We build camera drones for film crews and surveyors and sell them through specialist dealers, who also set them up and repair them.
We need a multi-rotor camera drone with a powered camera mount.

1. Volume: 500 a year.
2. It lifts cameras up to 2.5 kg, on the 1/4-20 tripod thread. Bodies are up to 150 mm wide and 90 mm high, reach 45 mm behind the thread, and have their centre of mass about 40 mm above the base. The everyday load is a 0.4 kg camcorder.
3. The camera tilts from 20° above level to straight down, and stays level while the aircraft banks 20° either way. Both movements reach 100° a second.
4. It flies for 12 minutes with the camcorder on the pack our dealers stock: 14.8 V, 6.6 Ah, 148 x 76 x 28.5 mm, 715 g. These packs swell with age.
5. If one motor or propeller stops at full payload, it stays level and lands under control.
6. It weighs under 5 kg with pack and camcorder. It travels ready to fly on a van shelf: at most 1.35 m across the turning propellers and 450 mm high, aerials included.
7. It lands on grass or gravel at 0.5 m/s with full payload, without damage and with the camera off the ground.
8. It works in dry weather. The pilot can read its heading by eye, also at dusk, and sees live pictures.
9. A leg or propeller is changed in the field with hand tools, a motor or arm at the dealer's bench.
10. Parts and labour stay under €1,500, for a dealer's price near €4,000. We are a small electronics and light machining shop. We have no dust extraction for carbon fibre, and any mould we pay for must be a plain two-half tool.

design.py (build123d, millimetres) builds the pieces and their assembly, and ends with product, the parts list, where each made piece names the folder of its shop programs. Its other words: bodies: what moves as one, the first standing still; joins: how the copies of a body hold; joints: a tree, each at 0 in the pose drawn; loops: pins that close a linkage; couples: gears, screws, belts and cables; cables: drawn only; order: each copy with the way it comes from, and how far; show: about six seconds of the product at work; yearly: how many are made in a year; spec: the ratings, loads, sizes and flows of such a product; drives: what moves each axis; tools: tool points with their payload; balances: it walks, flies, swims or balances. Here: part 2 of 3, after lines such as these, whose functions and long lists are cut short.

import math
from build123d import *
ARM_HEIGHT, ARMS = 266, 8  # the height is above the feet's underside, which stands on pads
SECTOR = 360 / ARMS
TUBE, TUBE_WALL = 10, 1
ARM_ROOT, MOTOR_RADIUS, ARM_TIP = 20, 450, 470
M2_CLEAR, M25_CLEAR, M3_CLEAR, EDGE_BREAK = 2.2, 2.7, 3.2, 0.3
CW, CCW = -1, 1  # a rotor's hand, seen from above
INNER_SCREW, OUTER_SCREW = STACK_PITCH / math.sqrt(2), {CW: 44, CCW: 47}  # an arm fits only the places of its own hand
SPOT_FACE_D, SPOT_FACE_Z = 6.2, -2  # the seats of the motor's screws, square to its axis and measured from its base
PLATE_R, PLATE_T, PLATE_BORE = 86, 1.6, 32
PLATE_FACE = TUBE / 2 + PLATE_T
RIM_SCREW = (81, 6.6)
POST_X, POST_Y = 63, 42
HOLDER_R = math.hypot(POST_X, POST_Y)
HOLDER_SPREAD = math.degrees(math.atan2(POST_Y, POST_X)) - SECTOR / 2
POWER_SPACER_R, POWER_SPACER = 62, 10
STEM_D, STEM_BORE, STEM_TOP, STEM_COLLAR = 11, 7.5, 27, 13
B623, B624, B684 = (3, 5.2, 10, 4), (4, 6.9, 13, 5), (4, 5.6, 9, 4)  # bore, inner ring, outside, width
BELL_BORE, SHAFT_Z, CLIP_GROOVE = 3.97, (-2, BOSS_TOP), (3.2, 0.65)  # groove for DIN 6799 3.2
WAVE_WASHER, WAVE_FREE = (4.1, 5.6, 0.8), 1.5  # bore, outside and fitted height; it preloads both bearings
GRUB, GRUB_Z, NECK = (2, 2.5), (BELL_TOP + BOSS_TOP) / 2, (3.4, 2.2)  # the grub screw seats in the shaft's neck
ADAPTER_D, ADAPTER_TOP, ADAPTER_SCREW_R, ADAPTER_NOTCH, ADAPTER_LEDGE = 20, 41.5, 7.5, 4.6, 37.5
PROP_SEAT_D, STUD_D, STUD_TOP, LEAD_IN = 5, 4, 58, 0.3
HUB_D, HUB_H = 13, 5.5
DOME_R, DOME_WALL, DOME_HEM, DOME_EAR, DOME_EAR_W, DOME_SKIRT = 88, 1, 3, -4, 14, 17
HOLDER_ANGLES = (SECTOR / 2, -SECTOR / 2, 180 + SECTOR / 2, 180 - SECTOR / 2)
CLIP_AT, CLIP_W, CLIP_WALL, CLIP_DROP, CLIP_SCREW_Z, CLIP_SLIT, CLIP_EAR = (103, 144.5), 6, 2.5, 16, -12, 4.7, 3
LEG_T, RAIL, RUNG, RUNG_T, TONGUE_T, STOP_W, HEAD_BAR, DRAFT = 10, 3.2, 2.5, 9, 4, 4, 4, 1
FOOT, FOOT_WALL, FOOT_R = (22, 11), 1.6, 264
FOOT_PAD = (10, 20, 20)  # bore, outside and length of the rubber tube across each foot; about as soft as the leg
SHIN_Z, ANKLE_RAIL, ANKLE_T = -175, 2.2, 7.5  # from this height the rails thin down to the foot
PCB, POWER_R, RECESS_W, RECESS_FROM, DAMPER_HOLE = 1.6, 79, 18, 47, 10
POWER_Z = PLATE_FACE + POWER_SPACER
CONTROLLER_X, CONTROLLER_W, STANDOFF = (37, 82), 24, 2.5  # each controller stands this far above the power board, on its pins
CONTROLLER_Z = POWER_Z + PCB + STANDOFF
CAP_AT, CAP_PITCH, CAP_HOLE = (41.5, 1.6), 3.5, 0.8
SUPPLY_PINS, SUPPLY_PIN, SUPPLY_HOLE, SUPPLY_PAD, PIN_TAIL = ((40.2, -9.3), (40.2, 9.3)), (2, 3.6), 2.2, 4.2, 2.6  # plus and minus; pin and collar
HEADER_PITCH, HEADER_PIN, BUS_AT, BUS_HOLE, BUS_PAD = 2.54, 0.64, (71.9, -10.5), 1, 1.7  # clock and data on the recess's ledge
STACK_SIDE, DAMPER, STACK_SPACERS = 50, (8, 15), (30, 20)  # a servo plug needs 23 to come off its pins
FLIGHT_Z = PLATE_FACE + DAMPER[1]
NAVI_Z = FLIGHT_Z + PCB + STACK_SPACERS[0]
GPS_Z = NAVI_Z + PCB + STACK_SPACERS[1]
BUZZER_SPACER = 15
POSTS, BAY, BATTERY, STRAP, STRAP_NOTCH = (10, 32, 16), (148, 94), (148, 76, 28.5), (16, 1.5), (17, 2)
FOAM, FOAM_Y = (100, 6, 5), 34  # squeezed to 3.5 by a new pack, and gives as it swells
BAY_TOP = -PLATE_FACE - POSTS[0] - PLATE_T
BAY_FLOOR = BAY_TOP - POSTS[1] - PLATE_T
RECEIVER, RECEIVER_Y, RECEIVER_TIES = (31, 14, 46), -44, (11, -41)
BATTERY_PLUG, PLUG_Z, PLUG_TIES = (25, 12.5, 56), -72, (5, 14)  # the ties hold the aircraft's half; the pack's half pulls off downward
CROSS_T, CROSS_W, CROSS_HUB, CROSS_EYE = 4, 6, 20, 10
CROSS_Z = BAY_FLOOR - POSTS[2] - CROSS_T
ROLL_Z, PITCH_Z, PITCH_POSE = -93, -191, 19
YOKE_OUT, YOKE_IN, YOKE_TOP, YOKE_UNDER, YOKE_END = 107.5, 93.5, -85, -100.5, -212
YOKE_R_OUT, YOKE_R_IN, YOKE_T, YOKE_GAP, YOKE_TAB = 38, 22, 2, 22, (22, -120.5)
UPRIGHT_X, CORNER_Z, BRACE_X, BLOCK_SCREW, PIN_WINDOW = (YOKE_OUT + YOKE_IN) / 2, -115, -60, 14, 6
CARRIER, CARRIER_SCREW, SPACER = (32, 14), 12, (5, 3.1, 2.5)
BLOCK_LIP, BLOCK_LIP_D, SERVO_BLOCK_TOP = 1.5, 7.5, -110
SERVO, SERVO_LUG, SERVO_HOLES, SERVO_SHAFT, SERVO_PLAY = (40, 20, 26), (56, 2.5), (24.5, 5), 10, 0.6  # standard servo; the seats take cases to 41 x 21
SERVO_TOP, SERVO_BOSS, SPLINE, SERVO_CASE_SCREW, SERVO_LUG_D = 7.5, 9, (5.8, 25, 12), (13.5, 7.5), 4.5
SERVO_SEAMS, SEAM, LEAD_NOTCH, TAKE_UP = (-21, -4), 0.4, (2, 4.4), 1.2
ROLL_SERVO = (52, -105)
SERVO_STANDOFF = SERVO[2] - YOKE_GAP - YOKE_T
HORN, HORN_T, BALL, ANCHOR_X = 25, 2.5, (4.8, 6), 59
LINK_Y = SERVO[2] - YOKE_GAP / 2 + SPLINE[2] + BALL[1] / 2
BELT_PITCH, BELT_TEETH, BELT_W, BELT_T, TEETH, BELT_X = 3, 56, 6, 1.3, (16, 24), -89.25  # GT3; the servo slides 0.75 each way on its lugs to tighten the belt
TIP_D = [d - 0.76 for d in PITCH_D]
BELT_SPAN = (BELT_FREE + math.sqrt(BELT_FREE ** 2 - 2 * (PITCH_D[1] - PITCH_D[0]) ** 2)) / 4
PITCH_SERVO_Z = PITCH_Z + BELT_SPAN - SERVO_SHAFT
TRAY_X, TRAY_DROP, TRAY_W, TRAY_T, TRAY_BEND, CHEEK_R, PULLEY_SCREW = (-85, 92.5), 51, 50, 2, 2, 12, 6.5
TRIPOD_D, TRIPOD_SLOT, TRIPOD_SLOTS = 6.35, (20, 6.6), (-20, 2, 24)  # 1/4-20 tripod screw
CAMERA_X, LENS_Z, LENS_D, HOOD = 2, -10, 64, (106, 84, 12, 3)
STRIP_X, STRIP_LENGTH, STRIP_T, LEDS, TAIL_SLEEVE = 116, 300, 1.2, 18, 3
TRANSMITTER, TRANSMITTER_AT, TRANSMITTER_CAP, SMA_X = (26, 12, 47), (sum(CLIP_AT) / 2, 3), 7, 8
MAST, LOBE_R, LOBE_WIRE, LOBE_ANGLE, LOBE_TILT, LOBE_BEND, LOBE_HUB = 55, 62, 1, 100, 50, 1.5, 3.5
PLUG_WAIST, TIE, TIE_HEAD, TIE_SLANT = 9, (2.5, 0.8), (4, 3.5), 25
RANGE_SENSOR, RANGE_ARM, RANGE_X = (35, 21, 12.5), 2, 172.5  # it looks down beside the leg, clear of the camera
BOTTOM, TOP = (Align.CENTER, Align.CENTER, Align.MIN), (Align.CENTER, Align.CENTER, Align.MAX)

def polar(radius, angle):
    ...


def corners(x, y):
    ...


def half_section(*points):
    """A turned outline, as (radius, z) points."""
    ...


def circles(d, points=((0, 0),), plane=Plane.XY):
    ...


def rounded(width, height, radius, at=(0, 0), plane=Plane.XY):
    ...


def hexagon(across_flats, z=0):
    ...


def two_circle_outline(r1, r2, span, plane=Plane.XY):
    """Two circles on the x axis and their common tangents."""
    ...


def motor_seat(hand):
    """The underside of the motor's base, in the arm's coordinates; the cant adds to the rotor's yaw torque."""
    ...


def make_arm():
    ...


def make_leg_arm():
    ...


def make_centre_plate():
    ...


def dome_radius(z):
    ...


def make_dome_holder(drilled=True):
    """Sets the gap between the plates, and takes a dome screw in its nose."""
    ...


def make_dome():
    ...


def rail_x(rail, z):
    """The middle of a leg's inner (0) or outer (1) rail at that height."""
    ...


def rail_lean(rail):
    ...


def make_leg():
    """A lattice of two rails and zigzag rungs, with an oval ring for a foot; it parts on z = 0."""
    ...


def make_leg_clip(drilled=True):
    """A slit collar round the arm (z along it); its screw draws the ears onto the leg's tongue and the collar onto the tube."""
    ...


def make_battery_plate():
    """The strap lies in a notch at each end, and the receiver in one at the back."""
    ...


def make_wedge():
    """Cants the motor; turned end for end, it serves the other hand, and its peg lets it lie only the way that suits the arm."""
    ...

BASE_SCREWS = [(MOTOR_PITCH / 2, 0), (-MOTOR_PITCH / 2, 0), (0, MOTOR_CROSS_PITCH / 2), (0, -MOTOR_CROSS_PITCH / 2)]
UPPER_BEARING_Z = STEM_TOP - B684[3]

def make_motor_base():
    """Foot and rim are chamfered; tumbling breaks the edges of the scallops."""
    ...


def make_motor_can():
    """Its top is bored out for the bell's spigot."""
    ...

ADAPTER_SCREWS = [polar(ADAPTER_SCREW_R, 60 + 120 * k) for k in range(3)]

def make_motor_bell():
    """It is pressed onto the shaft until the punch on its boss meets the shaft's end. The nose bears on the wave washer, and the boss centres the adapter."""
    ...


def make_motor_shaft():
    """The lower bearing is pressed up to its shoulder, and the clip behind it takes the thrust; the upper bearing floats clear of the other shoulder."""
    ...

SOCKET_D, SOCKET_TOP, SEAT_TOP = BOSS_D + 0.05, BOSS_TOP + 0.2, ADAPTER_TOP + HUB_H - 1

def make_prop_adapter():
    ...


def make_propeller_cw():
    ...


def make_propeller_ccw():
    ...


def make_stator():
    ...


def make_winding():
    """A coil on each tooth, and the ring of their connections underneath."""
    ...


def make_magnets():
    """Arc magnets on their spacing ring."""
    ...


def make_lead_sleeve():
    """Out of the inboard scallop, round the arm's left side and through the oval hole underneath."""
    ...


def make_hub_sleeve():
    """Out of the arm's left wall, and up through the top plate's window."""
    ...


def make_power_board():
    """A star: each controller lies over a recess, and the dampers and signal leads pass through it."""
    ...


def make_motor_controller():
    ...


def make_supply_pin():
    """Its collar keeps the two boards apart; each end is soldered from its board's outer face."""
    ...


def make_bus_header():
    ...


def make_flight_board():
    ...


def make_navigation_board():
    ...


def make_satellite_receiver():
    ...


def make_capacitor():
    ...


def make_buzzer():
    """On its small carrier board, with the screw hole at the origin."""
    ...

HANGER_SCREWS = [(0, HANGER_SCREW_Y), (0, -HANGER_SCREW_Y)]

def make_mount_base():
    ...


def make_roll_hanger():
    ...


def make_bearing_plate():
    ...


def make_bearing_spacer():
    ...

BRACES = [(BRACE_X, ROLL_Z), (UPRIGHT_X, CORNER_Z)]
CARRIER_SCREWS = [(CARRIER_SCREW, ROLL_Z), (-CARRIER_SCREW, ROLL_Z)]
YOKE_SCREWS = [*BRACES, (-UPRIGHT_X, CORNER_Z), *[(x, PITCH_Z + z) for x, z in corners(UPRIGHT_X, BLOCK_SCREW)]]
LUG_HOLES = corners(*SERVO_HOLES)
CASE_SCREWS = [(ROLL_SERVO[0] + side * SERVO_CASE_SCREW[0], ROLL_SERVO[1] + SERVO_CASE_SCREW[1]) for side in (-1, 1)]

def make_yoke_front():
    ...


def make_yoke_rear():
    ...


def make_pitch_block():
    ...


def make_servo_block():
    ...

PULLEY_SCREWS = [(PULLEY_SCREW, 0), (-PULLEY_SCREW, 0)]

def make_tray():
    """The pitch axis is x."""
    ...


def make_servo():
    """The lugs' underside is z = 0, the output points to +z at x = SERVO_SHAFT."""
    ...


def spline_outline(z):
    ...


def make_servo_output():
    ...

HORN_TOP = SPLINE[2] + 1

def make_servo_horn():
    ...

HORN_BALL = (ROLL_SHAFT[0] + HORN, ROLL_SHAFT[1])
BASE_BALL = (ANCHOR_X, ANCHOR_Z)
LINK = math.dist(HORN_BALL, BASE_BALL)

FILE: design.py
def make_roll_link():
    with BuildPart() as link:
        extrude(circles(7.4, [(0, 0), (LINK, 0)]), 1.5, both=True)
        extrude(circles(2, plane=Plane.YZ), LINK)
        for start in (0, LINK - 10):
            extrude(circles(2.9, plane=Plane.YZ.offset(start)), 10)
        with Locations((0, 0), (LINK, 0)):
            Sphere(BALL[0] / 2 + 0.03, mode=Mode.SUBTRACT)
    return link.part


def make_link_ball():
    with BuildPart() as ball:
        Sphere(BALL[0] / 2)
        Cylinder(1.6, BALL[1])
        Hole(1.05)
    return ball.part


def pulley_teeth(wheel, z):
    with BuildSketch(Plane.XY.offset(z)) as teeth:
        Circle(TIP_D[wheel] / 2)
        with PolarLocations(TIP_D[wheel] / 2 - 0.3, TEETH[wheel]):
            Circle(0.85, mode=Mode.SUBTRACT)
    return teeth.sketch


PITCH_SERVO_X = -YOKE_OUT - SERVO_LUG[1]
PINION_BELT, PULLEY_FACE = BELT_X - PITCH_SERVO_X, BELT_W + 0.5
PINION_WEB = SPLINE[2] + 4


def make_pinion():
    """z as on the servo. Its open end slips into the belt, which runs between its hub and the pulley's flange."""
    low = PINION_BELT - PULLEY_FACE / 2
    with BuildPart() as pinion:
        extrude(circles(17, plane=Plane.XY.offset(SERVO_BOSS + 0.5)), low - SERVO_BOSS - 0.5)
        extrude(pulley_teeth(0, low), PULLEY_FACE)
        extrude(spline_outline(SPLINE[2]), -SPLINE[2], mode=Mode.SUBTRACT)
        Hole(M3_CLEAR / 2)
        extrude(circles(6, plane=Plane.XY.offset(PINION_WEB)), PINION_BELT, mode=Mode.SUBTRACT)
    return pinion.part


def make_pulley():
    """z is the aircraft's x."""
    low, high = BELT_X - PULLEY_FACE / 2, BELT_X + PULLEY_FACE / 2
    with BuildPart() as pulley:
        extrude(pulley_teeth(1, low), PULLEY_FACE)
        extrude(circles(25, plane=Plane.XY.offset(high)), TRAY_X[0] - high)
        extrude(circles(SPACER[1]), -YOKE_OUT, mode=Mode.SUBTRACT)
        extrude(circles(2, PULLEY_SCREWS), -YOKE_OUT, mode=Mode.SUBTRACT)
    return pulley.part


def make_belt():
    """Its back alone, without the teeth"""
    with BuildPart() as belt:
        extrude(two_circle_outline(TIP_D[1] / 2 + BELT_T, TIP_D[0] / 2 + BELT_T, BELT_SPAN), BELT_W / 2, both=True)
        extrude(two_circle_outline(TIP_D[1] / 2, TIP_D[0] / 2, BELT_SPAN), BELT_W, both=True, mode=Mode.SUBTRACT)
    return belt.part


# ---- Camcorder (in the tray's coordinates)
TRAY_FLOOR = TRAY_T - TRAY_DROP
CAMERA_BACK, LENS_FRONT = -55, 62


def across(y):
    """The plane across the camcorder at y, with x to the right and z up; it faces the tail."""
    return Plane.XZ.offset(-y)


def camcorder_body():
    with BuildPart() as camera:
        loft([rounded(width, height, radius, (x, TRAY_FLOOR + height / 2), across(y))
              for y, x, width, height, radius in ((CAMERA_BACK, 3, 52, 56, 6), (-40, 3, 55, 61, 8), (20, 3, 56, 62, 10), (48, 2, 54, 58, 12))], ruled=True)
        revolve(half_section((0, 18), (LENS_D / 2 - 8, 18), (LENS_D / 2, 32), (LENS_D / 2, LENS_FRONT - 2), (LENS_D / 2 - 2, LENS_FRONT), (0, LENS_FRONT))
                .moved(Pos(CAMERA_X, 0, LENS_Z) * Rot(-90, 0, 0)), Axis((CAMERA_X, 0, LENS_Z), (0, 1, 0)))
        # Viewfinder and microphone ridge
        loft([rounded(width, height, radius, (1, z), across(y))
              for y, z, width, height, radius in ((-72, 8, 28, 21, 7), (-50, 9, 32, 25, 8), (-5, 11, 32, 25, 8), (40, 13, 26, 20, 7))], ruled=True)
        extrude(rounded(11, 10, 1, (1, 8), across(-72)), -2, mode=Mode.SUBTRACT)
        extrude(circles(46, [(CAMERA_X, LENS_Z)], across(LENS_FRONT)), 3, mode=Mode.SUBTRACT)
        # Record button, port flap and mode keys
        for x, z, width, height in ((24, -10, 5, 14), (23, -37, 7, 13), (-19.5, -6, 3.5, 3.5), (-19.5, -12, 3.5, 3.5), (-19.5, -27, 3.5, 12)):
            extrude(rounded(width, height, 1.2, (x, z), across(CAMERA_BACK)), 1)
        # Accessory shoe, zoom lever, flash and focus dial
        extrude(rounded(21, 22, 1, (1, -14), Plane.XY.offset(21)), 5.5)
        extrude(rounded(13, 22, 0.5, (1, -17), Plane.XY.offset(24.5)), 2, mode=Mode.SUBTRACT)
        extrude(rounded(9, 5, 1.5, (22, -30), Plane.XY.offset(9)), 5)
        extrude(rounded(18, 12, 4, (CAMERA_X, 22), across(30)), -26)
        extrude(rounded(11, 4, 1.5, (CAMERA_X, 24.5), across(56)), 0.6, mode=Mode.SUBTRACT)
        extrude(circles(9, [(-19, -39.5)], across(47)), -7)
        # The seams of the lens ring
        for y in (44, 55):
            with BuildSketch(across(y)):
                with Locations((CAMERA_X, LENS_Z)):
                    Circle(LENS_D / 2 + 0.1)
                    Circle(LENS_D / 2 - SEAM, mode=Mode.SUBTRACT)
            extrude(amount=2 * SEAM, mode=Mode.SUBTRACT)
        extrude(circles(TRIPOD_D, [(CAMERA_X, 0)], Plane.XY.offset(TRAY_FLOOR)), 7, mode=Mode.SUBTRACT)
    return camera.part


def camcorder_battery():
    with BuildPart() as battery:
        extrude(rounded(32, 45, 2, (1, TRAY_FLOOR + 23), across(CAMERA_BACK)), 22)
        chamfer(battery.edges().group_by(Axis.Y)[0], 1.5)
    return battery.part


def make_lens():
    with BuildPart() as lens:
        extrude(circles(46, [(CAMERA_X, LENS_Z)], across(LENS_FRONT - 3)), -2)
        extrude(rounded(30, 22, 4, (CAMERA_X, LENS_Z), across(LENS_FRONT - 1)), 1.2, mode=Mode.SUBTRACT)
        extrude(circles(19, [(CAMERA_X, LENS_Z)], across(LENS_FRONT - 3)), -1.6)
    return lens.part


def hood_outline(width, height, y):
    with BuildSketch(across(y)) as outline:
        x, z, cut, bow = width / 2, height / 2, HOOD[2] * width / HOOD[0], HOOD[3]
        with BuildLine(Pos(CAMERA_X - 1, LENS_Z + 2)):
            for s in (1, -1):
                Polyline((s * (x - cut), s * (bow - z)), (s * x, s * (cut + bow - z)), (s * x, s * (z - cut - bow)), (s * (x - cut), s * (z - bow)))
                ThreePointArc((s * (x - cut), s * (z - bow)), (0, s * z), (s * (cut - x), s * (z - bow)))
        make_face()
        fillet(outline.vertices(), 4)
    return outline.sketch


def lens_hood():
    with BuildPart() as hood:
        loft([hood_outline(HOOD[0] - 8, HOOD[1] - 6, LENS_FRONT), hood_outline(*HOOD[:2], LENS_FRONT + 24)])
        loft([hood_outline(HOOD[0] - 11, HOOD[1] - 9, LENS_FRONT + 2), hood_outline(HOOD[0] - 3, HOOD[1] - 3, LENS_FRONT + 24)], mode=Mode.SUBTRACT)
        extrude(circles(50, [(CAMERA_X, LENS_Z)], across(LENS_FRONT)), -3, mode=Mode.SUBTRACT)
    return hood.part


SCREEN, SCREEN_AT = (84, 52, 7), Pos(-22, 14, -19) * Rot(0, 0, 49) * Rot(68, 0, 0)
PICTURE, PICTURE_AT = (64, 43), (-48, 0)


def screen_panel():
    """Folded out to the left and tipped up; its hinge is at the origin."""
    with BuildPart() as screen:
        extrude(rounded(*SCREEN[:2], 4, (-SCREEN[0] / 2, 0)), SCREEN[2] / 2, both=True)
        fillet(screen.edges().group_by(Axis.Z)[0], 2)
        extrude(rounded(*PICTURE, 1, PICTURE_AT, Plane.XY.offset(SCREEN[2] / 2)), -0.8, mode=Mode.SUBTRACT)
    return screen.part


def make_screen_glass():
    with BuildPart() as glass:
        extrude(rounded(*PICTURE, 1, PICTURE_AT, Plane.XY.offset(SCREEN[2] / 2 - 0.8)), 0.6)
    return glass.part


def grip_strap():
    with BuildPart() as strap:
        with BuildSketch(Plane.XY.offset(TRAY_FLOOR + 3)):
            with Locations((20, 0)):
                RectangleRounded(76, 72, 22)
                RectangleRounded(68, 68, 19, mode=Mode.SUBTRACT)
            Rectangle(40, 80, mode=Mode.SUBTRACT)
        extrude(amount=18)
    return strap.part


AV_SOCKET = (30.5, -40, -24)


def camera_plug():
    with BuildPart() as plug:
        extrude(rounded(10, 7, 2, AV_SOCKET[1:], Plane.YZ.offset(AV_SOCKET[0] - 2)), 20)
        extrude(circles(5, [AV_SOCKET[1:]], Plane.YZ.offset(AV_SOCKET[0] + 18)), 7)
    return plug.part


def make_camcorder():
    with BuildPart() as camera:
        for part in (camcorder_body(), camcorder_battery(), lens_hood(), screen_panel().moved(SCREEN_AT), grip_strap(), camera_plug()):
            add(part)
    return camera.part


def make_tripod_screw():
    with BuildPart() as screw:
        Cylinder(7, 3, align=BOTTOM)
        Cylinder(TRIPOD_D / 2, 6.5, align=TOP)
        with Locations((0, 0, 3)):
            Box(14, 1.4, 3, mode=Mode.SUBTRACT)
    return screw.part


# ---- Supply, radio, lights and video link
def make_battery():
    with BuildPart() as battery:
        Box(*BATTERY, align=BOTTOM)
        fillet(battery.edges().filter_by(Axis.X), 3)
    return battery.part


def make_battery_strap():
    """Outside both plates and across the battery's ends; z = 0 is the lower plate's underside."""
    end, notch, top = BATTERY[0] / 2, BAY[0] / 2 - STRAP_NOTCH[1], POSTS[1] + 2 * PLATE_T
    right = [(notch, 0), (end, PLATE_T), (end, PLATE_T + BATTERY[2]), (notch, top)]
    with BuildSketch(Plane.XZ) as inside:
        Polygon(*right, *[(-x, z) for x, z in right[::-1]], align=None)
    with BuildPart() as strap:
        extrude(offset(inside.sketch, STRAP[1], mode=Mode.PRIVATE), STRAP[0] / 2, both=True)
        extrude(inside.sketch, STRAP[0], both=True, mode=Mode.SUBTRACT)
    return strap.part


def make_foam_pad():
    with BuildPart() as pad:
        Box(*FOAM, align=TOP)
        chamfer(pad.edges().group_by(Axis.Z)[0].filter_by(Axis.Y), 3)
    return pad.part


def make_battery_plug():
    """A mated AS150 pair along z: two poles side by side, with ribs to pull by."""
    width, thick, length = BATTERY_PLUG
    with BuildPart() as plug:
        extrude(rounded(width, thick, 3), length / 2, both=True)
        with Locations((0, thick / 2), (0, -thick / 2)):
            Box(1, 2, length, mode=Mode.SUBTRACT)
        with BuildSketch(*[Plane.XY.offset(z) for z in (-24, -21, -18, 0, 18, 21, 24)]):
            Rectangle(width + 1, thick + 1)
            RectangleRounded(width - 1, thick - 1, 2.5, mode=Mode.SUBTRACT)
        extrude(amount=0.5, both=True, mode=Mode.SUBTRACT)
    return plug.part


def make_servo_plugs():
    """One six-pole plug and its socket for both servo leads, mated along z; its key keeps the roll servo's 14.8 V from the pitch servo."""
    with BuildPart() as plugs:
        extrude(rounded(10, 5.5, 0.5), 12, both=True)
        extrude(rounded(11, 6.5, 0.5), 12)
        with Locations((HEADER_PITCH, 2.75)):
            Box(1.5, 1, 12, align=TOP)  # the key
        Box(7, 1.2, 24, mode=Mode.SUBTRACT)  # the cores that they are crimped on
    return plugs.part


def make_receiver():
    """The top is z = 0; the servo pins lie in the recess at its back."""
    with BuildPart() as receiver:
        extrude(rounded(*RECEIVER[:2], 1.6), -RECEIVER[2])
        with Locations((0, -RECEIVER[1] / 2, -7)):
            Box(RECEIVER[0] - 4, 8, 9, mode=Mode.SUBTRACT)
        with BuildSketch(Plane.XZ.offset(RECEIVER[1] / 2 - 4)):
            with Locations((0, -7)):
                with GridLocations(HEADER_PITCH, HEADER_PITCH, 8, 3):
                    Rectangle(HEADER_PIN, HEADER_PIN)
        extrude(amount=3.5)
        with Locations((0, -RECEIVER[1] / 2, -29)):
            Box(RECEIVER[0] - 6, 0.8, 26, mode=Mode.SUBTRACT)
    return receiver.part


LED_POINTS = [(STRIP_X + (k + 0.5) * STRIP_LENGTH / LEDS, 0) for k in range(LEDS)]


def light_strip(sleeve):
    """Under the arm; the tail's sleeve also wraps both sides of the tube."""
    with BuildPart() as strip:
        with BuildSketch(Plane.YZ.offset(STRIP_X)):
            with Locations((0, -TUBE / 2 - STRIP_T)):
                Rectangle(TUBE + 2 * sleeve, STRIP_T + (TUBE - 2) * bool(sleeve), align=(Align.CENTER, Align.MIN))
            Rectangle(TUBE, TUBE, mode=Mode.SUBTRACT)
        extrude(amount=STRIP_LENGTH)
    return strip.part


def make_leds():
    with BuildPart() as leds:
        with BuildSketch(Plane.XY.offset(-TUBE / 2 - STRIP_T)):
            with Locations((STRIP_X + STRIP_LENGTH / 2, 0)):
                Rectangle(STRIP_LENGTH - 4, 0.6)
        extrude(amount=-0.3)
        with BuildSketch(Plane.XY.offset(-TUBE / 2 - STRIP_T)):
            with Locations(*LED_POINTS):
                Rectangle(5, 5)
        extrude(amount=-1.6)
    return leds.part


def make_transmitter():
    """A finned can between two end caps, with an SMA socket on top and two trimmer holes."""
    length, thick, height = TRANSMITTER
    with BuildPart() as can:
        extrude(rounded(length, thick, 1), height / 2, both=True)
        with Locations(*[(side * length / 2, y) for side in (-1, 1) for y in (-2.5, 2.5)]):
            Box(1.6, 1.2, height, mode=Mode.SUBTRACT)
        with Locations(*[(0, y, z) for y, z in corners(thick / 2, height / 2 - TRANSMITTER_CAP)]):
            Box(length, 2 * SEAM, SEAM, mode=Mode.SUBTRACT)
        extrude(circles(4.5, [(1, 4), (1, -8)], Plane.XZ.offset(thick / 2)), -2, mode=Mode.SUBTRACT)
        extrude(circles(6.35, [(SMA_X, 0)], Plane.XY.offset(height / 2)), 8)
    return can.part


def make_antenna_nut():
    with BuildPart() as nut:
        extrude(hexagon(8, 4), 7)
        revolve(half_section((0, 2), (3.8, 2), (3.8, 12), (3, 19), (0, 19)), Axis.Z)
        Cylinder(6.35 / 2, 8, align=BOTTOM, mode=Mode.SUBTRACT)
    return nut.part


def make_antenna_mast():
    """Semi-rigid coax in a sleeve, with the soldered knot at its top."""
    with BuildPart() as mast:
        revolve(half_section((0, 19), (2.5, 19), (2.5, 23), (3, 23), (3, 43), (2.5, 43), (2.2, MAST), (0, MAST)), Axis.Z)
        with Locations((0, 0, MAST)):
            Sphere(LOBE_HUB)
    return mast.part


LOBE_SPOKE = math.sqrt((LOBE_R - LOBE_BEND) ** 2 - LOBE_BEND ** 2)
LOBE_CORNER = math.degrees(math.atan2(LOBE_BEND, LOBE_SPOKE))


def make_antenna_lobe():
    """One wire: out along x, round the rim and back to the knot."""
    with BuildPart() as lobe:
        with BuildLine() as path:
            spoke = Line((LOBE_HUB, 0), (LOBE_SPOKE, 0))
            out = JernArc(spoke @ 1, spoke % 1, LOBE_BEND, 90 + LOBE_CORNER)
            rim = JernArc(out @ 1, out % 1, LOBE_R, LOBE_ANGLE - 2 * LOBE_CORNER)
            back = JernArc(rim @ 1, rim % 1, LOBE_BEND, 90 + LOBE_CORNER)
            Line(back @ 1, polar(LOBE_HUB, LOBE_ANGLE))
        sweep(circles(LOBE_WIRE, plane=Plane.YZ.offset(LOBE_HUB)), path.wire())
    return lobe.part


def turned_plug(*outline):
    """Along z, with a waist at z = 0 for its tie."""
    with BuildPart() as plug:
        revolve(half_section((0, outline[0][1]), *outline, (0, outline[-1][1])), Axis.Z)
    return plug.part


WAIST = PLUG_WAIST / 2


def make_video_plugs():
    return turned_plug((2, -42), (3, -34), (WAIST, -28), (WAIST, -10), (3.8, -10), (3.8, -6), (WAIST, -6), (WAIST, 14), (3.6, 16), (3, 30))


def make_audio_plug():
    return turned_plug((3, -16), (4, -16), (4, -10), (WAIST, -10), (WAIST, 10), (3.6, 12), (3, 27))


def make_jack_plug():
    return turned_plug((2.2, -24), (3.4, -8), (WAIST, -6), (WAIST, 6), (4, 7), (4, 18))


def make_light_switch():
    """A small switching board in shrink sleeve, with its white plug."""
    with BuildPart() as switch:
        Cylinder(WAIST, 8)
        for z, width, height in ((3, 11, 26), (-21, 13, 18)):
            extrude(rounded(7, width, 1.5, plane=Plane.XY.offset(z)), height)
    return switch.part


def make_splitter():
    with BuildPart() as splitter:
        extrude(rounded(17, 9, 2), 13, both=True)
        for side in (1, -1):
            loft([rounded(17, 9, 2, plane=Plane.XY.offset(13 * side)), rounded(6, 6, 2.5, plane=Plane.XY.offset(20 * side))])
        Hole(1.5)  # the lead that it is moulded on
    return splitter.part


def cable_tie(inside, head_at):
    """Drawn tight round that outline, with its head on the -x side; the tail is cut off."""
    with BuildPart() as tie:
        with BuildSketch():
            add(inside)
            offset(amount=TIE[1])
            with Locations(head_at):
                Rectangle(*TIE_HEAD[::-1], align=(Align.MAX, Align.CENTER))
            add(inside, mode=Mode.SUBTRACT)
        extrude(amount=TIE[0] / 2, both=True)
    return tie.part


def make_plug_tie():
    """Round a plug's waist, at the origin, and the rail beside it."""
    reach = WAIST + LEG_T
    with BuildSketch() as inside:
        with BuildLine():
            Polyline(polar(WAIST, 75), (reach, RAIL / 2), (reach, -RAIL / 2), polar(WAIST, -75))
            ThreePointArc(polar(WAIST, 75), (-WAIST, 0), polar(WAIST, -75))
        make_face()
    return cable_tie(inside.sketch, (-WAIST, 0))


def make_battery_plug_tie():
    """Round the plug, at the origin, and both rails of the leg behind it."""
    x, y, rails = BATTERY_PLUG[0] / 2, BATTERY_PLUG[1] / 2, 10.8
    with BuildSketch() as inside:
        Polygon((x, y), (-x, y), (-x, -y), (-rails, -y - LEG_T), (rails, -y - LEG_T), (x, -y), align=None)
        fillet(inside.vertices().group_by(Axis.Y)[-1], 3)
    return cable_tie(inside.sketch, (-x, 0))


def make_receiver_tie():
    """Through a hole in each battery plate and round the receiver; x is up from the receiver's top, y as in the aircraft."""
    front, back = RECEIVER_TIES[1] - 1, RECEIVER_Y - RECEIVER[1]
    with BuildSketch() as inside:
        Polygon((0, back), (0, front), (BAY_FLOOR - BAY_TOP - PLATE_T, front), (-RECEIVER[2], RECEIVER_Y), (-RECEIVER[2], back), align=None)
    return cable_tie(inside.sketch, (-RECEIVER[2], (back + RECEIVER_Y) / 2))


def make_transmitter_tie():
    """Aslant round the transmitter and the arm; on the +y side it passes over the other tie."""
    length = TRANSMITTER[0] / math.cos(math.radians(TIE_SLANT)) + TIE[0] * math.tan(math.radians(TIE_SLANT))
    with BuildSketch() as inside:
        with Locations((0, TIE[1] / 2)):
            Rectangle(length, TRANSMITTER[1] + TUBE + TIE[1])
    return cable_tie(inside.sketch, (-length / 2, 0))


def make_foot_pad_tie():
    """Through the foot's eye and the pad's bore; x is across the leg, y up from the foot's underside."""
    foot, end, eye, bore = (ANKLE_T + 1) / 2, FOOT_PAD[2] / 2, FOOT_WALL + 0.04, (FOOT_PAD[0] - FOOT_PAD[1]) / 2 - 0.2
    with BuildSketch() as inside:
        Polygon((foot, eye), (-foot, eye), (-end, 0), (-end, bore), (end, bore), (end, 0), align=None)
    return cable_tie(inside.sketch, (-end, bore / 2))


def make_range_sensor():
    """Its two lenses look down, and its tie passes between them."""
    length, width, height = RANGE_SENSOR
    with BuildPart() as sensor:
        extrude(rounded(length, width, 1), height / 2, both=True)
        extrude(circles(10, [(9, 0), (-9, 0)], Plane.XY.offset(-height / 2)), 1, mode=Mode.SUBTRACT)
    return sensor.part


def make_range_sensor_tie():
    """Round the arm, at the origin, and the sensor on its left side."""
    side, far, high = TUBE / 2, TUBE / 2 + RANGE_SENSOR[1], RANGE_SENSOR[2] / 2
    with BuildSketch() as inside:
        Polygon((far, high), (side, high), (-side, side), (-side, -side), (side, -high), (far, -high), align=None)
    return cable_tie(inside.sketch, (-side, 0))


# ---- Standard parts
PAN_HEADS, NUTS = {2: (4, 1.6), 2.2: (4.2, 1.8), 2.5: (5, 2.1), 3: (5.6, 2.4)}, {2.5: (5, 2), 3: (5.5, 2.4), 4: (7, 3.2)}


def pan_screw(d, length):
    head, high = PAN_HEADS[d]
    with BuildPart() as screw:
        revolve(half_section((0, -length), (0.38 * d, -length), (d / 2, 0.12 * d - length), (d / 2, 0), (head / 2, 0), (head / 2, 0.45 * high), (0.3 * head, high), (0, high)), Axis.Z)
        with Locations((0, 0, high)):
            for turn in (0, 90):
                Box(0.5 * head, 0.22 * d, high, rotation=(0, 0, turn), mode=Mode.SUBTRACT)
    return screw.part


def washer_screw(length, washer_d, washer_t):
    """M3 with a captive washer; z = 0 is the washer's underside."""
    with BuildPart() as screw:
        add(pan_screw(3, length).moved(Pos(0, 0, washer_t)))
        Cylinder(washer_d / 2, washer_t, align=BOTTOM)
    return screw.part


def button_screw(length):
    """ISO 7380 M3."""
    with BuildPart() as screw:
        revolve(half_section((0, -length), (1.15, -length), (1.5, 0.35 - length), (1.5, 0), (2.85, 0), (2.85, 0.3), (2.3, 1.1), (1.3, 1.65), (0, 1.65)), Axis.Z)
        extrude(hexagon(2, 1.65), -1.1, mode=Mode.SUBTRACT)
    return screw.part


def cap_screw(length):
    """ISO 4762 M2."""
    with BuildPart() as screw:
        revolve(half_section((0, -length), (0.75, -length), (1, 0.25 - length), (1, 0), (1.9, 0), (1.9, 1.8), (1.7, 2), (0, 2)), Axis.Z)
        extrude(hexagon(1.5, 2), -1.1, mode=Mode.SUBTRACT)
    return screw.part


def make_grub_screw():
    with BuildPart() as screw:
        Cylinder(GRUB[0] / 2, GRUB[1], align=TOP)
        extrude(hexagon(0.9), -0.8, mode=Mode.SUBTRACT)
    return screw.part


def hex_nut(d, height=None):
    """With a height, a locknut."""
    flats, thick = NUTS[d]
    with BuildPart() as nut:
        extrude(hexagon(flats), thick)
        if height:
            revolve(half_section((0, thick), (0.47 * flats, thick), (0.4 * flats, height), (0, height)), Axis.Z)
        Hole(d / 2)
    return nut.part


def ring(bore, outside, height):
    with BuildPart() as piece:
        Cylinder(outside / 2, height, align=BOTTOM)
        Hole(bore / 2)
    return piece.part


def bearing_rings(size):
    return ring(size[0], size[1], size[3]), ring(size[1] + 0.1, size[2], size[3])


def make_shaft_clip():
    with BuildPart() as clip:
        add(ring(CLIP_GROOVE[0], 7, 0.6))
        extrude(rounded(6, 2.2, 0.2, (3, 0)), 0.6, mode=Mode.SUBTRACT)
    return clip.part


STUD, POST_STUD, SPACER_THREAD = 6, 8, 7
MOTOR_SCREW, SERVO_SCREW = (8, 5.6, 1), (12, 7, 0.5)  # length; the washer's diameter and thickness


def hex_spacer(length, stud=STUD):
    """M3: tapped at the top, with a stud of that length, or else a second thread, at z = 0."""
    with BuildPart() as spacer:
        extrude(hexagon(5.5), length)
        extrude(circles(3, plane=Plane.XY.offset(length)), -SPACER_THREAD, mode=Mode.SUBTRACT)
        extrude(circles(3), -stud or SPACER_THREAD, mode=Mode.ADD if stud else Mode.SUBTRACT)
    return spacer.part


def make_damper():
    with BuildPart() as damper:
        Cylinder(DAMPER[0] / 2, DAMPER[1], align=BOTTOM)
        extrude(circles(3, plane=Plane.XY.offset(DAMPER[1])), STUD)
        extrude(circles(3), STUD, mode=Mode.SUBTRACT)
    return damper.part


def make_roll_pin():
    with BuildPart() as pin:
        Cylinder(1.5, YOKE_GAP + 2 * YOKE_T, align=BOTTOM)
        chamfer(pin.edges().filter_by(GeomType.CIRCLE), LEAD_IN)
    return pin.part


# ---- Places
HUB, UPWARD = Pos(0, 0, ARM_HEIGHT + FOOT_PAD[1]), Rot(180, 0, 0)
NUMBERS = range(1, ARMS + 1)
ODD, EVEN, SIDES = NUMBERS[::2], NUMBERS[1::2], (1, -1)
HAND = {k: CW if k in ODD else CCW for k in NUMBERS}
ARM = {k: HUB * Rot(0, 0, 90 - SECTOR * (k - 1)) for k in NUMBERS}
MOTOR = {k: ARM[k] * motor_seat(HAND[k]) for k in NUMBERS}
PROP = {k: MOTOR[k] * Pos(0, 0, ADAPTER_TOP + HUB_H / 2) * Rot(0, 0, 90) for k in NUMBERS}
WASHER = (4.3, 9, 0.8)  # ISO 7089 M4
NUTTED = [ARM[k] * Pos(OUTER_SCREW[HAND[k]], 0) for k in NUMBERS] + [ARM[k] * Pos(INNER_SCREW, 0) for k in EVEN]
DAMPERS = [ARM[k] * Pos(INNER_SCREW, 0) for k in ODD]
RIMS = [ARM[k] * Pos(RIM_SCREW[0], side * RIM_SCREW[1]) for k in NUMBERS for side in SIDES]
POWER_SPACERS = [ARM[k] * Rot(0, 0, SECTOR / 2) * Pos(POWER_SPACER_R, 0) for k in NUMBERS]
HOLDERS = [HUB * Rot(0, 0, angle) for angle in HOLDER_ANGLES]
HOLDER_SCREWS = [HUB * Pos(x, y) for x, y in corners(*polar(HOLDER_R, SECTOR / 2 - HOLDER_SPREAD))]
POST_PLACES = [HUB * Pos(x, y) for x, y in corners(POST_X, POST_Y)]
BUZZER_AT = ARM[1] * Pos(*polar(HOLDER_R, SECTOR / 2 - HOLDER_SPREAD))

BUZZER = BUZZER_AT * Pos(0, 0, -PLATE_FACE - BUZZER_SPACER) * Rot(0, 0, 180)
STACK = HUB * Rot(0, 0, 45)
CLIPS = [ARM[k] * Pos(x, 0) for k in EVEN for x in CLIP_AT]
LIT, TAIL, VIDEO_ARM, SWITCH_ARM, SERVO_ARM = (3, 7), 5, 4, 6, 8
TRANSMITTER_PLACE = ARM[VIDEO_ARM] * Pos(TRANSMITTER_AT[0], -TUBE / 2 - TRANSMITTER[1] / 2, TRANSMITTER_AT[1])
ANTENNA = TRANSMITTER_PLACE * Pos(SMA_X, 0, TRANSMITTER[2] / 2)
RECEIVER_PLACE = HUB * Pos(0, RECEIVER_Y - RECEIVER[1] / 2, BAY_TOP + PLATE_T)
CROSSED_TIES = [ARM[VIDEO_ARM] * Pos(TRANSMITTER_AT[0], -TRANSMITTER[1] / 2) * Rot(0, 0, turn) * Rot(0, TIE_SLANT, 0) for turn in (0, 180)]
PLUG_PLACE = (ARM[VIDEO_ARM] * Pos((rail_x(0, PLUG_Z) + rail_x(1, PLUG_Z)) / 2, (LEG_T + BATTERY_PLUG[1]) / 2, PLUG_Z)
              * Rot(0, -(rail_lean(0) + rail_lean(1)) / 2, 0))
SERVO_PLUGS = HUB * Pos(-83, 32, -57)
RANGE_PLACE = ARM[RANGE_ARM] * Pos(RANGE_X, 0)
SPLITTER = HUB * Plane((138, -80, -223), x_dir=(8, 0, -5), z_dir=(5, -3, 8)).location
TRAY = HUB * Pos(0, 0, PITCH_Z) * Rot(PITCH_POSE, 0, 0)
ACROSS = Plane.YZ.location
ROLL_CASE = HUB * Plane((ROLL_SERVO[0], SERVO[2] - YOKE_GAP / 2, ROLL_SERVO[1]), x_dir=(-1, 0, 0), z_dir=(0, 1, 0)).location
PITCH_CASE = HUB * Plane((PITCH_SERVO_X, 0, PITCH_SERVO_Z), x_dir=(0, 0, 1), z_dir=(1, 0, 0)).location
ROLL_OUTPUT, PITCH_OUTPUT = ROLL_CASE * Pos(SERVO_SHAFT, 0) * Rot(0, 0, 180), PITCH_CASE * Pos(SERVO_SHAFT, 0)
BLOCKS = [HUB * Rot(0, 0, turn) * Pos(YOKE_IN, 0, PITCH_Z) * ACROSS for turn in (0, 180)]
LINK_PLACE = HUB * Plane((HORN_BALL[0], LINK_Y, HORN_BALL[1]), x_dir=(BASE_BALL[0] - HORN_BALL[0], 0, BASE_BALL[1] - HORN_BALL[1]), z_dir=(0, 1, 0)).location


def on_yoke(x, y, z, side):
    """A place in the mount whose z points forward (side 1) or aft (-1)."""
    return HUB * Pos(x, y, z) * Rot(-90 * side, 0, 0)


def on_rail(k, rail, z, side):
    """Beside a rail of the leg on arm k, with x toward the rail."""
    return ARM[k] * Pos(rail_x(rail, z), side * (LEG_T / 2 + WAIST), z) * Rot(0, -rail_lean(rail), 0) * Rot(0, 0, -90 * side)


ROLL_SEATS = [on_yoke(0, side * YOKE_GAP / 2, ROLL_Z, -side) for side in SIDES]
MOUNT_BEARINGS = ROLL_SEATS + [block * Pos(0, 0, BLOCK_LIP) for block in BLOCKS]
VIDEO_PLUGS, AUDIO_PLUG, JACK_PLUG = on_rail(VIDEO_ARM, 0, -150, -1), on_rail(VIDEO_ARM, 1, -128, -1), on_rail(VIDEO_ARM, 1, -171, 1)
LIGHT_SWITCH = on_rail(SWITCH_ARM, 1, -63, 1)
TIED = {"Video plugs-1": (VIDEO_PLUGS, VIDEO_ARM), "Audio plug-1": (AUDIO_PLUG, VIDEO_ARM), "Jack plug-1": (JACK_PLUG, VIDEO_ARM), "Light switch-1": (LIGHT_SWITCH, SWITCH_ARM)}

if __name__ == "__main__":
    arm, leg_arm, plate, holder, leg, clip, wedge = make_arm(), make_leg_arm(), make_centre_plate(), make_dome_holder(), make_leg(), make_leg_clip(), make_wedge()
    base, can, bell, shaft, adapter = make_motor_base(), make_motor_can(), make_motor_bell(), make_motor_shaft(), make_prop_adapter()
    stator, winding, magnets, shaft_clip, grub = make_stator(), make_winding(), make_magnets(), make_shaft_clip(), make_grub_screw()
    prop_cw, prop_ccw, controller, capacitor, damper = make_propeller_cw(), make_propeller_ccw(), make_motor_controller(), make_capacitor(), make_damper()
    lower, upper, small = bearing_rings(B624), bearing_rings(B684), bearing_rings(B623)
    pan = {length: pan_screw(3, length) for length in (8, 10, 16, 18)}
    button, cap = {length: button_screw(length) for length in (6, 8, 14, 22)}, {length: cap_screw(length) for length in (6, 8, 10)}
    nut, locknut, prop_nut, clip_nut, washer = hex_nut(3), hex_nut(3, 4), hex_nut(4, 5), hex_nut(2.5), ring(*WASHER)
    clip_screw, hanger_screw, dome_screw = pan_screw(2.5, 14), pan_screw(2.5, 10), pan_screw(2.2, 6.5)
    motor_screw, servo_screw, wave_washer = washer_screw(*MOTOR_SCREW), washer_screw(*SERVO_SCREW), ring(*WAVE_WASHER)
    spacer, yoke_spacer = {length: hex_spacer(length) for length in (POWER_SPACER, BUZZER_SPACER, *STACK_SPACERS)}, hex_spacer(YOKE_GAP, stud=0)
    upper_post, middle_post, lower_post = hex_spacer(POSTS[0], POST_STUD), hex_spacer(POSTS[1], POST_STUD), hex_spacer(POSTS[2], stud=0)
    lead_sleeve, hub_sleeve, supply_pin, bus_header, foam = make_lead_sleeve(), make_hub_sleeve(), make_supply_pin(), make_bus_header(), make_foam_pad()
    receiver_tie, transmitter_tie, battery_plug_tie = make_receiver_tie(), make_transmitter_tie(), make_battery_plug_tie()
    foot_pad, foot_pad_tie = ring(*FOOT_PAD), make_foot_pad_tie()
    battery_plate, bearing_plate, block, sleeve, grommet = make_battery_plate(), make_bearing_plate(), make_pitch_block(), make_bearing_spacer(), ring(M3_CLEAR, 6, SERVO_STANDOFF)
    servo, output, ball, strip, leds, lobe, tie = make_servo(), make_servo_output(), make_link_ball(), light_strip(0), make_leds(), make_antenna_lobe(), make_plug_tie()
    assembly = Compound(children=[
        *[HUB * Pos(0, 0, z) * plate for z in (-PLATE_FACE, TUBE / 2)],  # Centre plate
        ARM[1] * arm,  # Red arm-1
        *[ARM[k] * arm for k in ODD[1:]],  # Arm
        *[ARM[k] * leg_arm for k in EVEN],  # Leg arm
        *[at * Pos(0, 0, -PLATE_FACE) * UPWARD * pan[18] for at in NUTTED + DAMPERS],  # Arm screw
        *[at * Pos(0, 0, PLATE_FACE) * locknut for at in NUTTED],  # Arm locknut
        *[at * Pos(0, 0, -PLATE_FACE) * UPWARD * pan[16] for at in RIMS + HOLDER_SCREWS],  # Rim screw
        *[at * Pos(0, 0, PLATE_FACE) * nut for at in RIMS + HOLDER_SCREWS],  # Rim nut
        *[at * holder for at in HOLDERS],  # Dome holder
        HUB * make_dome(),  # Dome-1
        *[at * Pos(dome_radius(DOME_EAR), 0) * ACROSS * dome_screw for at in HOLDERS],  # Dome screw
        *[ARM[k] * Pos(FOOT_R, FOOT_PAD[2] / 2, -ARM_HEIGHT - FOOT_PAD[1] / 2) * Rot(90, 0, 0) * foot_pad for k in EVEN],  # Foot pad
        *[ARM[k] * Pos(FOOT_R, 0, -ARM_HEIGHT) * ACROSS * foot_pad_tie for k in EVEN],  # Foot pad tie
        *[ARM[k] * Rot(90, 0, 0) * leg for k in EVEN],  # Leg
        *[at * ACROSS * clip for at in CLIPS],  # Leg clip
        *[at * Pos(0, CLIP_SLIT / 2 + CLIP_EAR, CLIP_SCREW_Z) * Rot(-90, 0, 0) * clip_screw for at in CLIPS],  # Clip screw
        *[at * Pos(0, -CLIP_SLIT / 2 - CLIP_EAR, CLIP_SCREW_Z) * Rot(90, 0, 0) * clip_nut for at in CLIPS],  # Clip nut
        *[ARM[k] * Pos(MOTOR_RADIUS, 0, TUBE / 2) * Rot(0, 0, 180 * (k in ODD)) * wedge for k in NUMBERS],  # Wedge
        *[MOTOR[k] * Pos(x, y, SPOT_FACE_Z) * UPWARD * motor_screw for k in NUMBERS for x, y in BASE_SCREWS[:2]],  # Motor screw with thread lock
        *[ARM[k] * lead_sleeve for k in NUMBERS],  # Lead sleeve
        *[ARM[k] * hub_sleeve for k in NUMBERS],  # Hub sleeve
        *[MOTOR[k] * base for k in NUMBERS],  # Motor base
        *[MOTOR[k] * stator for k in NUMBERS],  # Motor stator
        *[MOTOR[k] * winding for k in NUMBERS],  # Motor winding
        *[MOTOR[k] * lower[0] for k in NUMBERS],  # Lower bearing inner ring
        *[MOTOR[k] * lower[1] for k in NUMBERS],  # Lower bearing outer ring
        *[MOTOR[k] * Pos(0, 0, UPPER_BEARING_Z) * upper[0] for k in NUMBERS],  # Upper bearing inner ring
        *[MOTOR[k] * Pos(0, 0, UPPER_BEARING_Z) * upper[1] for k in NUMBERS],  # Upper bearing outer ring
        *[MOTOR[k] * Pos(0, 0, STEM_TOP) * wave_washer for k in NUMBERS],  # Wave washer
        *[MOTOR[k] * can for k in NUMBERS],  # Motor can
        *[MOTOR[k] * magnets for k in NUMBERS],  # Motor magnets
        *[MOTOR[k] * bell for k in NUMBERS],  # Motor bell
        *[MOTOR[k] * shaft for k in NUMBERS],  # Motor shaft
        *[MOTOR[k] * Pos(0, 0, -0.6) * shaft_clip for k in NUMBERS],  # Shaft clip
        *[MOTOR[k] * Pos(NECK[0] / 2 + GRUB[1], 0, GRUB_Z) * ACROSS * grub for k in NUMBERS],  # Grub screw with thread lock
        *[MOTOR[k] * adapter for k in NUMBERS],  # Propeller adapter
        *[MOTOR[k] * Pos(x, y, ADAPTER_LEDGE) * cap[6] for k in NUMBERS for x, y in ADAPTER_SCREWS],  # Adapter screw with thread lock
        *[PROP[k] * prop_cw for k in ODD],  # Propeller CW
        *[PROP[k] * prop_ccw for k in EVEN],  # Propeller CCW
        *[PROP[k] * Pos(0, 0, HUB_H / 2) * washer for k in NUMBERS],  # Propeller washer
        *[PROP[k] * Pos(0, 0, HUB_H / 2 + WASHER[2]) * prop_nut for k in NUMBERS],  # Propeller locknut
        *[at * Pos(0, 0, PLATE_FACE) * spacer[POWER_SPACER] for at in POWER_SPACERS],  # Power spacer
        *[at * Pos(0, 0, TUBE / 2) * UPWARD * nut for at in POWER_SPACERS],  # Spacer nut
        HUB * Pos(0, 0, POWER_Z) * make_power_board(),  # Power board-1
        *[at * Pos(0, 0, POWER_Z + PCB) * pan[8] for at in POWER_SPACERS],  # Board screw
        *[ARM[k] * Pos(x, y, CONTROLLER_Z - STANDOFF / 2) * supply_pin for k in NUMBERS for x, y in SUPPLY_PINS],  # Supply pin
        *[ARM[k] * Pos(*BUS_AT, CONTROLLER_Z - STANDOFF / 2) * bus_header for k in NUMBERS],  # Bus header
        *[ARM[k] * Pos(0, 0, CONTROLLER_Z) * controller for k in NUMBERS],  # Motor controller
        *[ARM[k] * Pos(*CAP_AT, CONTROLLER_Z + PCB) * capacitor for k in NUMBERS],  # Capacitor
        *[at * Pos(0, 0, PLATE_FACE) * damper for at in DAMPERS],  # Damper
        STACK * Pos(0, 0, FLIGHT_Z) * make_flight_board(),  # Flight board-1
        STACK * Pos(0, 0, NAVI_Z) * make_navigation_board(),  # Navigation board-1
        STACK * Pos(0, 0, GPS_Z) * make_satellite_receiver(),  # Satellite receiver-1
        *[at * Pos(0, 0, NAVI_Z) * UPWARD * spacer[STACK_SPACERS[0]] for at in DAMPERS],  # Long stack spacer
        *[at * Pos(0, 0, GPS_Z) * UPWARD * spacer[STACK_SPACERS[1]] for at in DAMPERS],  # Stack spacer
        *[at * Pos(0, 0, GPS_Z + PCB) * nut for at in DAMPERS],  # Stack nut
        BUZZER_AT * Pos(0, 0, -PLATE_FACE) * UPWARD * spacer[BUZZER_SPACER],  # Buzzer spacer-1
        BUZZER_AT * Pos(0, 0, -TUBE / 2) * nut,  # Spacer nut-9
        BUZZER * make_buzzer(),  # Buzzer-1
        BUZZER * Pos(0, 0, -PCB) * UPWARD * pan[8],  # Board screw-9
        *[at * Pos(0, 0, PLATE_FACE) * pan[18] for at in POST_PLACES],  # Post screw
        *[at * Pos(0, 0, BAY_TOP + PLATE_T) * upper_post for at in POST_PLACES],  # Upper post
        *[at * Pos(0, 0, BAY_FLOOR + PLATE_T) * middle_post for at in POST_PLACES],  # Middle post
        *[at * Pos(0, 0, CROSS_Z + CROSS_T) * lower_post for at in POST_PLACES],  # Lower post
        *[HUB * Pos(0, 0, z) * battery_plate for z in (BAY_TOP, BAY_FLOOR)],  # Battery plate
        HUB * Pos(0, 0, BAY_FLOOR + PLATE_T) * make_battery(),  # Battery-1
        HUB * Pos(0, 0, BAY_FLOOR) * make_battery_strap(),  # Battery strap-1
        *[HUB * Pos(0, side * FOAM_Y, BAY_TOP) * foam for side in SIDES],  # Foam pad
        PLUG_PLACE * make_battery_plug(),  # Battery plug-1
        *[PLUG_PLACE * Pos(0, 0, z) * Rot(0, 180, 0) * battery_plug_tie for z in PLUG_TIES],  # Battery plug tie
        RECEIVER_PLACE * make_receiver(),  # Radio receiver-1
        *[HUB * Pos(side * RECEIVER_TIES[0], 0, BAY_TOP + PLATE_T) * Rot(0, -90, 0) * receiver_tie for side in SIDES],  # Receiver tie
        SERVO_PLUGS * make_servo_plugs(),  # Servo plugs-1
        HUB * Pos(0, 0, CROSS_Z) * make_mount_base(),  # Mount base-1
        *[at * Pos(0, 0, CROSS_Z) * UPWARD * pan[10] for at in POST_PLACES],  # Mount screw
        HUB * Pos(0, 0, ROLL_Z) * ACROSS * make_roll_hanger(),  # Roll hanger-1
        *[HUB * Pos(x, y, CROSS_Z + CROSS_T) * hanger_screw for x, y in HANGER_SCREWS],  # Hanger screw with thread lock
        HUB * Pos(0, 0, ROLL_Z - 1.5 - 5) * UPWARD * pan_screw(2.5, 5),  # Pin screw with thread lock-1
        on_yoke(0, -YOKE_GAP / 2 - YOKE_T, ROLL_Z, 1) * make_roll_pin(),  # Roll pin-1
        *[at * bearing_plate for at in ROLL_SEATS],  # Bearing plate
        *[at * small[0] for at in MOUNT_BEARINGS],  # Mount bearing inner ring
        *[at * small[1] for at in MOUNT_BEARINGS],  # Mount bearing outer ring
        *[at * sleeve for at in [seat * Pos(0, 0, B623[3]) for seat in ROLL_SEATS] + [TRAY * Pos(x, 0) * ACROSS for x in (TRAY_X[1], -YOKE_IN - BLOCK_LIP)]],  # Bearing spacer
        on_yoke(0, YOKE_GAP / 2 + YOKE_T, 0, -1) * make_yoke_front(),  # Yoke front-1
        on_yoke(0, -YOKE_GAP / 2, 0, -1) * make_yoke_rear(),  # Yoke rear-1
        *[on_yoke(x, -YOKE_GAP / 2, z, 1) * yoke_spacer for x, z in BRACES],  # Yoke spacer
        *[on_yoke(x, side * (YOKE_GAP / 2 + YOKE_T), z, side) * button[8] for side in SIDES for x, z in YOKE_SCREWS],  # Yoke screw
        *[on_yoke(x, side * (YOKE_GAP / 2 + YOKE_T), z, side) * button[6] for side in SIDES for x, z in CARRIER_SCREWS],  # Bearing plate screw
        *[at * block for at in BLOCKS],  # Pitch block
        BLOCKS[1] * Pos(0, CORNER_Z - PITCH_Z) * make_servo_block(),  # Servo block-1
        ROLL_CASE * servo,  # Roll servo-1
        ROLL_OUTPUT * output,  # Roll servo output-1
        PITCH_CASE * servo,  # Pitch servo-1
        PITCH_OUTPUT * output,  # Pitch servo output-1
        *[ROLL_CASE * Pos(x, y, -SERVO_STANDOFF) * grommet for x, y in LUG_HOLES],  # Servo spacer
        *[ROLL_CASE * Pos(x, y, SERVO_LUG[1]) * servo_screw for x, y in LUG_HOLES],  # Roll servo screw
        *[ROLL_CASE * Pos(x, y, -SERVO_STANDOFF - YOKE_T) * UPWARD * locknut for x, y in LUG_HOLES],  # Roll servo locknut
        *[on_yoke(x, -YOKE_GAP / 2 - YOKE_T, z, -1) * cap[6] for x, z in CASE_SCREWS],  # Case screw
        *[PITCH_CASE * Pos(x, y) * UPWARD * servo_screw for x, y in LUG_HOLES],  # Pitch servo screw
        ROLL_OUTPUT * make_servo_horn(),  # Servo horn-1
        PITCH_OUTPUT * make_pinion(),  # Pinion-1
        ROLL_OUTPUT * Pos(0, 0, HORN_TOP) * pan[8],  # Horn screw-1
        PITCH_OUTPUT * Pos(0, 0, PINION_WEB) * pan[10],  # Pinion screw-1
        LINK_PLACE * make_roll_link(),  # Roll link-1
        *[LINK_PLACE * Pos(x, 0) * ball for x in (0, LINK)],  # Link ball
        on_yoke(HORN_BALL[0], LINK_Y + BALL[1] / 2, HORN_BALL[1], 1) * cap[8],  # Horn link screw with thread lock-1
        on_yoke(BASE_BALL[0], LINK_Y - BALL[1] / 2, BASE_BALL[1], -1) * cap[10],  # Base link screw with thread lock-1
        HUB * Plane((BELT_X, 0, PITCH_Z), x_dir=(0, 0, 1), z_dir=(1, 0, 0)).location * make_belt(),  # Belt-1
        TRAY * make_tray(),  # Tray-1
        TRAY * ACROSS * make_pulley(),  # Pulley-1
        *[TRAY * ACROSS * Pos(x, y, TRAY_X[0] + TRAY_T) * cap[6] for x, y in PULLEY_SCREWS],  # Pulley screw with thread lock
        TRAY * ACROSS * Pos(0, 0, TRAY_X[1] - TRAY_T) * UPWARD * button[14],  # Right axle screw-1
        TRAY * ACROSS * Pos(0, 0, TRAY_X[0] + TRAY_T) * button[22],  # Left axle screw-1
        *[at * Pos(0, 0, BLOCK_LIP + B623[3]) * locknut for at in BLOCKS],  # Axle locknut
        TRAY * make_camcorder(),  # Camcorder-1
        TRAY * make_lens(),  # Lens-1
        TRAY * SCREEN_AT * make_screen_glass(),  # Screen glass-1
        TRAY * Pos(CAMERA_X, 0, -TRAY_DROP) * UPWARD * make_tripod_screw(),  # Tripod screw-1
        *[ARM[k] * strip for k in LIT],  # Side light strip
        *[ARM[k] * leds for k in LIT],  # White LEDs
        ARM[TAIL] * light_strip(TAIL_SLEEVE),  # Tail light strip-1
        ARM[TAIL] * leds,  # Green LEDs-1
        TRANSMITTER_PLACE * make_transmitter(),  # Video transmitter-1
        *[at * transmitter_tie for at in CROSSED_TIES],  # Transmitter tie
        ANTENNA * make_antenna_nut(),  # Antenna nut-1
        ANTENNA * make_antenna_mast(),  # Antenna mast-1
        *[ANTENNA * Pos(0, 0, MAST) * Rot(0, 0, 90 * k) * Rot(LOBE_TILT, 0, 0) * lobe for k in range(4)],  # Antenna lobe
        VIDEO_PLUGS * make_video_plugs(),  # Video plugs-1
        AUDIO_PLUG * make_audio_plug(),  # Audio plug-1
        JACK_PLUG * make_jack_plug(),  # Jack plug-1
        LIGHT_SWITCH * make_light_switch(),  # Light switch-1
        *[at * tie for at, _ in TIED.values()],  # Plug tie
        SPLITTER * make_splitter(),  # Lead splitter-1
        RANGE_PLACE * Pos(0, (TUBE + RANGE_SENSOR[1]) / 2) * make_range_sensor(),  # Range sensor-1
        RANGE_PLACE * ACROSS * make_range_sensor_tie(),  # Range sensor tie-1
    ])


# ---- Product
def point(place, x=0, y=0, z=0):
    return [round(v, 3) for v in (place * Pos(x, y, z)).position]


def way(place, x=0, y=0, z=1):
    return [round(v, 5) for v in (place * Pos(x, y, z)).position - place.position]


def copies(name, *numbers):
    return [f"{name}-{n}" for n in numbers]


def some(name, count, first=1):
    return copies(name, *range(first, first + count))


def made(folder, material, finish, **more):
    return {"folder": folder, "material": material, "finish": finish, **more}


def bought(name, finish, grams=None, **more):
    return {"bought": name, "finish": finish, **({"grams": grams} if grams else {}), **more}


def thread(male, d, pitch, start, end):
    return {"male": male, "d": d, "pitch": pitch, "from": list(start), "to": list(end)}


def nylon(name):
    return bought(name, BLACK, material="PA6")


def bought_spacer(length, material="PA6", stud=STUD):
    threads = [thread(False, 3, 0.5, (0, 0, length), (0, 0, length - SPACER_THREAD)), thread(stud > 0, 3, 0.5, (0, 0, 0), (0, 0, -stud or SPACER_THREAD))]
    return bought(f"hexagon spacer M3 x {length}, {'male-female' if stud else 'female-female'}", ANODISED if material == ALLOY else BLACK, material=material, threads=threads)


def bought_screw(length, washer_d, washer_t, washer):
    return bought(f"combination screw M3 x {length}, pan head, with captive {washer} {washer_d:g} x {washer_t:g}", STEEL, material="bolt steel 23MnB4",
                  threads=[thread(True, 3, 0.5, (0, 0, 0), (0, 0, washer_t - length))])


BLACK, ANODISED, STEEL, LAMINATE, ALLOY = "black plastic", "#17181b anodised aluminium", "blackened steel", "FR4", "aluminium 6061-T6"
MOTOR_UNIT = "frameless brushless outrunner motor 28 x 15, 12 slots, 14 poles of N35SH, 770 rpm/V, 14.8 V 20 A 350 W"
ROLL_UNIT = "standard digital servo 40 x 20 with potentiometer, 180 deg of travel, 14.8 V 2 A, 1.8 N m, 0.10 s/60 deg"
PITCH_UNIT = "standard digital servo 40 x 20 with potentiometer, 180 deg of travel, 5 V 1.4 A, 0.9 N m, 0.17 s/60 deg"
CASE_THREADS = [thread(False, 2, 0.4, (x, y, -SERVO[2]), (x, y, 6 - SERVO[2])) for x, y in corners(*SERVO_CASE_SCREW)]
OUTPUT_THREAD = [thread(False, 3, 0.5, (0, 0, SPLINE[2]), (0, 0, SPLINE[2] - 8))]
CAMERA_UNIT, LINK_UNIT, ANTENNA_UNIT = "HD camcorder with its own 7.2 V cell, hood and AV lead", "M2 ball link rod", "semi-rigid coax stub with SMA plug"
SIDE_LIGHT, TAIL_LIGHT = "LED strip 300 mm, white, 14.8 V 2 W", "LED strip 300 mm in sleeve, green, 14.8 V 2 W"

pieces = {
    "Centre plate": made("centre_plate", LAMINATE, BLACK),
    "Arm": made("arm", "aluminium 6063-T6", "#2b2d31 anodised aluminium"),
    "Red arm": made("arm", "aluminium 6063-T6", "#c0281e anodised aluminium"),
    "Leg arm": made("leg_arm", "aluminium 6063-T6", "#2b2d31 anodised aluminium"),
    "Dome holder": made("dome_holder", "PA6-GF30", BLACK),
    "Dome": made("dome", "PETG", "#1b1d22 paint"),
    "Leg": made("leg", "PA6-GF30", "#26272a plastic"),
    "Leg clip": made("leg_clip", "PA6-GF30", "#26272a plastic"),
    "Wedge": made("wedge", "PA6-GF30", BLACK),
    "Motor base": made("motor_base", ALLOY, ANODISED),
    "Motor can": made("motor_can", "free-cutting steel 11SMnPb30", STEEL),
    "Motor bell": made("motor_bell", ALLOY, ANODISED),
    "Motor shaft": made("motor_shaft", "stainless steel 420", "steel"),
    "Propeller adapter": made("prop_adapter", "aluminium 7075-T6", ANODISED, threads=[thread(True, STUD_D, 0.7, (0, 0, STUD_TOP), (0, 0, SEAT_TOP + 1))]),
    "Propeller CW": made("propeller_cw", "PA6-GF30", "#3a3c40 plastic"),
    "Propeller CCW": made("propeller_ccw", "PA6-GF30", "#3a3c40 plastic"),
    "Power board": made("power_board", "FR4", BLACK),
    "Motor controller": made("motor_controller", "FR4", BLACK),
    "Flight board": made("flight_board", "FR4", BLACK),
    "Navigation board": made("navigation_board", "FR4", BLACK),
    "Battery plate": made("battery_plate", LAMINATE, BLACK),
    "Mount base": made("mount_base", ALLOY, ANODISED),
    "Roll hanger": made("roll_hanger", ALLOY, ANODISED),
    "Bearing plate": made("bearing_plate", ALLOY, ANODISED),
    "Bearing spacer": made("bearing_spacer", "brass C360", "brass"),
    "Yoke front": made("yoke_front", LAMINATE, "#20252b plastic"),
    "Yoke rear": made("yoke_rear", LAMINATE, "#20252b plastic"),
    "Pitch block": made("pitch_block", ALLOY, ANODISED),
    "Servo block": made("servo_block", ALLOY, ANODISED),
    "Tray": made("tray", "aluminium 5052-H32", "aluminium"),
    "Antenna lobe": made("antenna_lobe", "copper", "black paint"),
    "Motor stator": bought(MOTOR_UNIT, "steel", 33),
    "Motor winding": bought(MOTOR_UNIT, "copper", 24),
    "Motor magnets": bought(MOTOR_UNIT, "nickel", 14),
    **{f"{name} bearing {part} ring": bought(f"BEARING {size}", "steel") for name, size in (("Lower", 624), ("Upper", 684), ("Mount", 623)) for part in ("inner", "outer")},
    **{name: bought("silicone sleeve 4.8 x 0.5", "black rubber", material="silicone rubber") for name in ("Lead sleeve", "Hub sleeve")},
    "Wave washer": bought(f"bearing preload wave washer 4.1 x 5.6, three turns of strip 0.13, free height {WAVE_FREE}, 4.6 N at {WAVE_WASHER[2]}", "steel", material="spring steel"),
    "Shaft clip": bought("DIN6799 3.2", STEEL),
    "Grub screw with thread lock": bought("ISO4026 M2x2.5", STEEL),
    **{name: bought("ISO4762 M2x6", STEEL) for name in ("Adapter screw with thread lock", "Pulley screw with thread lock", "Case screw")},
    "Horn link screw with thread lock": bought("ISO4762 M2x8", "stainless steel"),
    "Base link screw with thread lock": bought("ISO4762 M2x10", "stainless steel"),
    "Motor screw with thread lock": bought_screw(*MOTOR_SCREW, "spring washer"),
    **{name: bought_screw(*SERVO_SCREW, "washer") for name in ("Roll servo screw", "Pitch servo screw")},
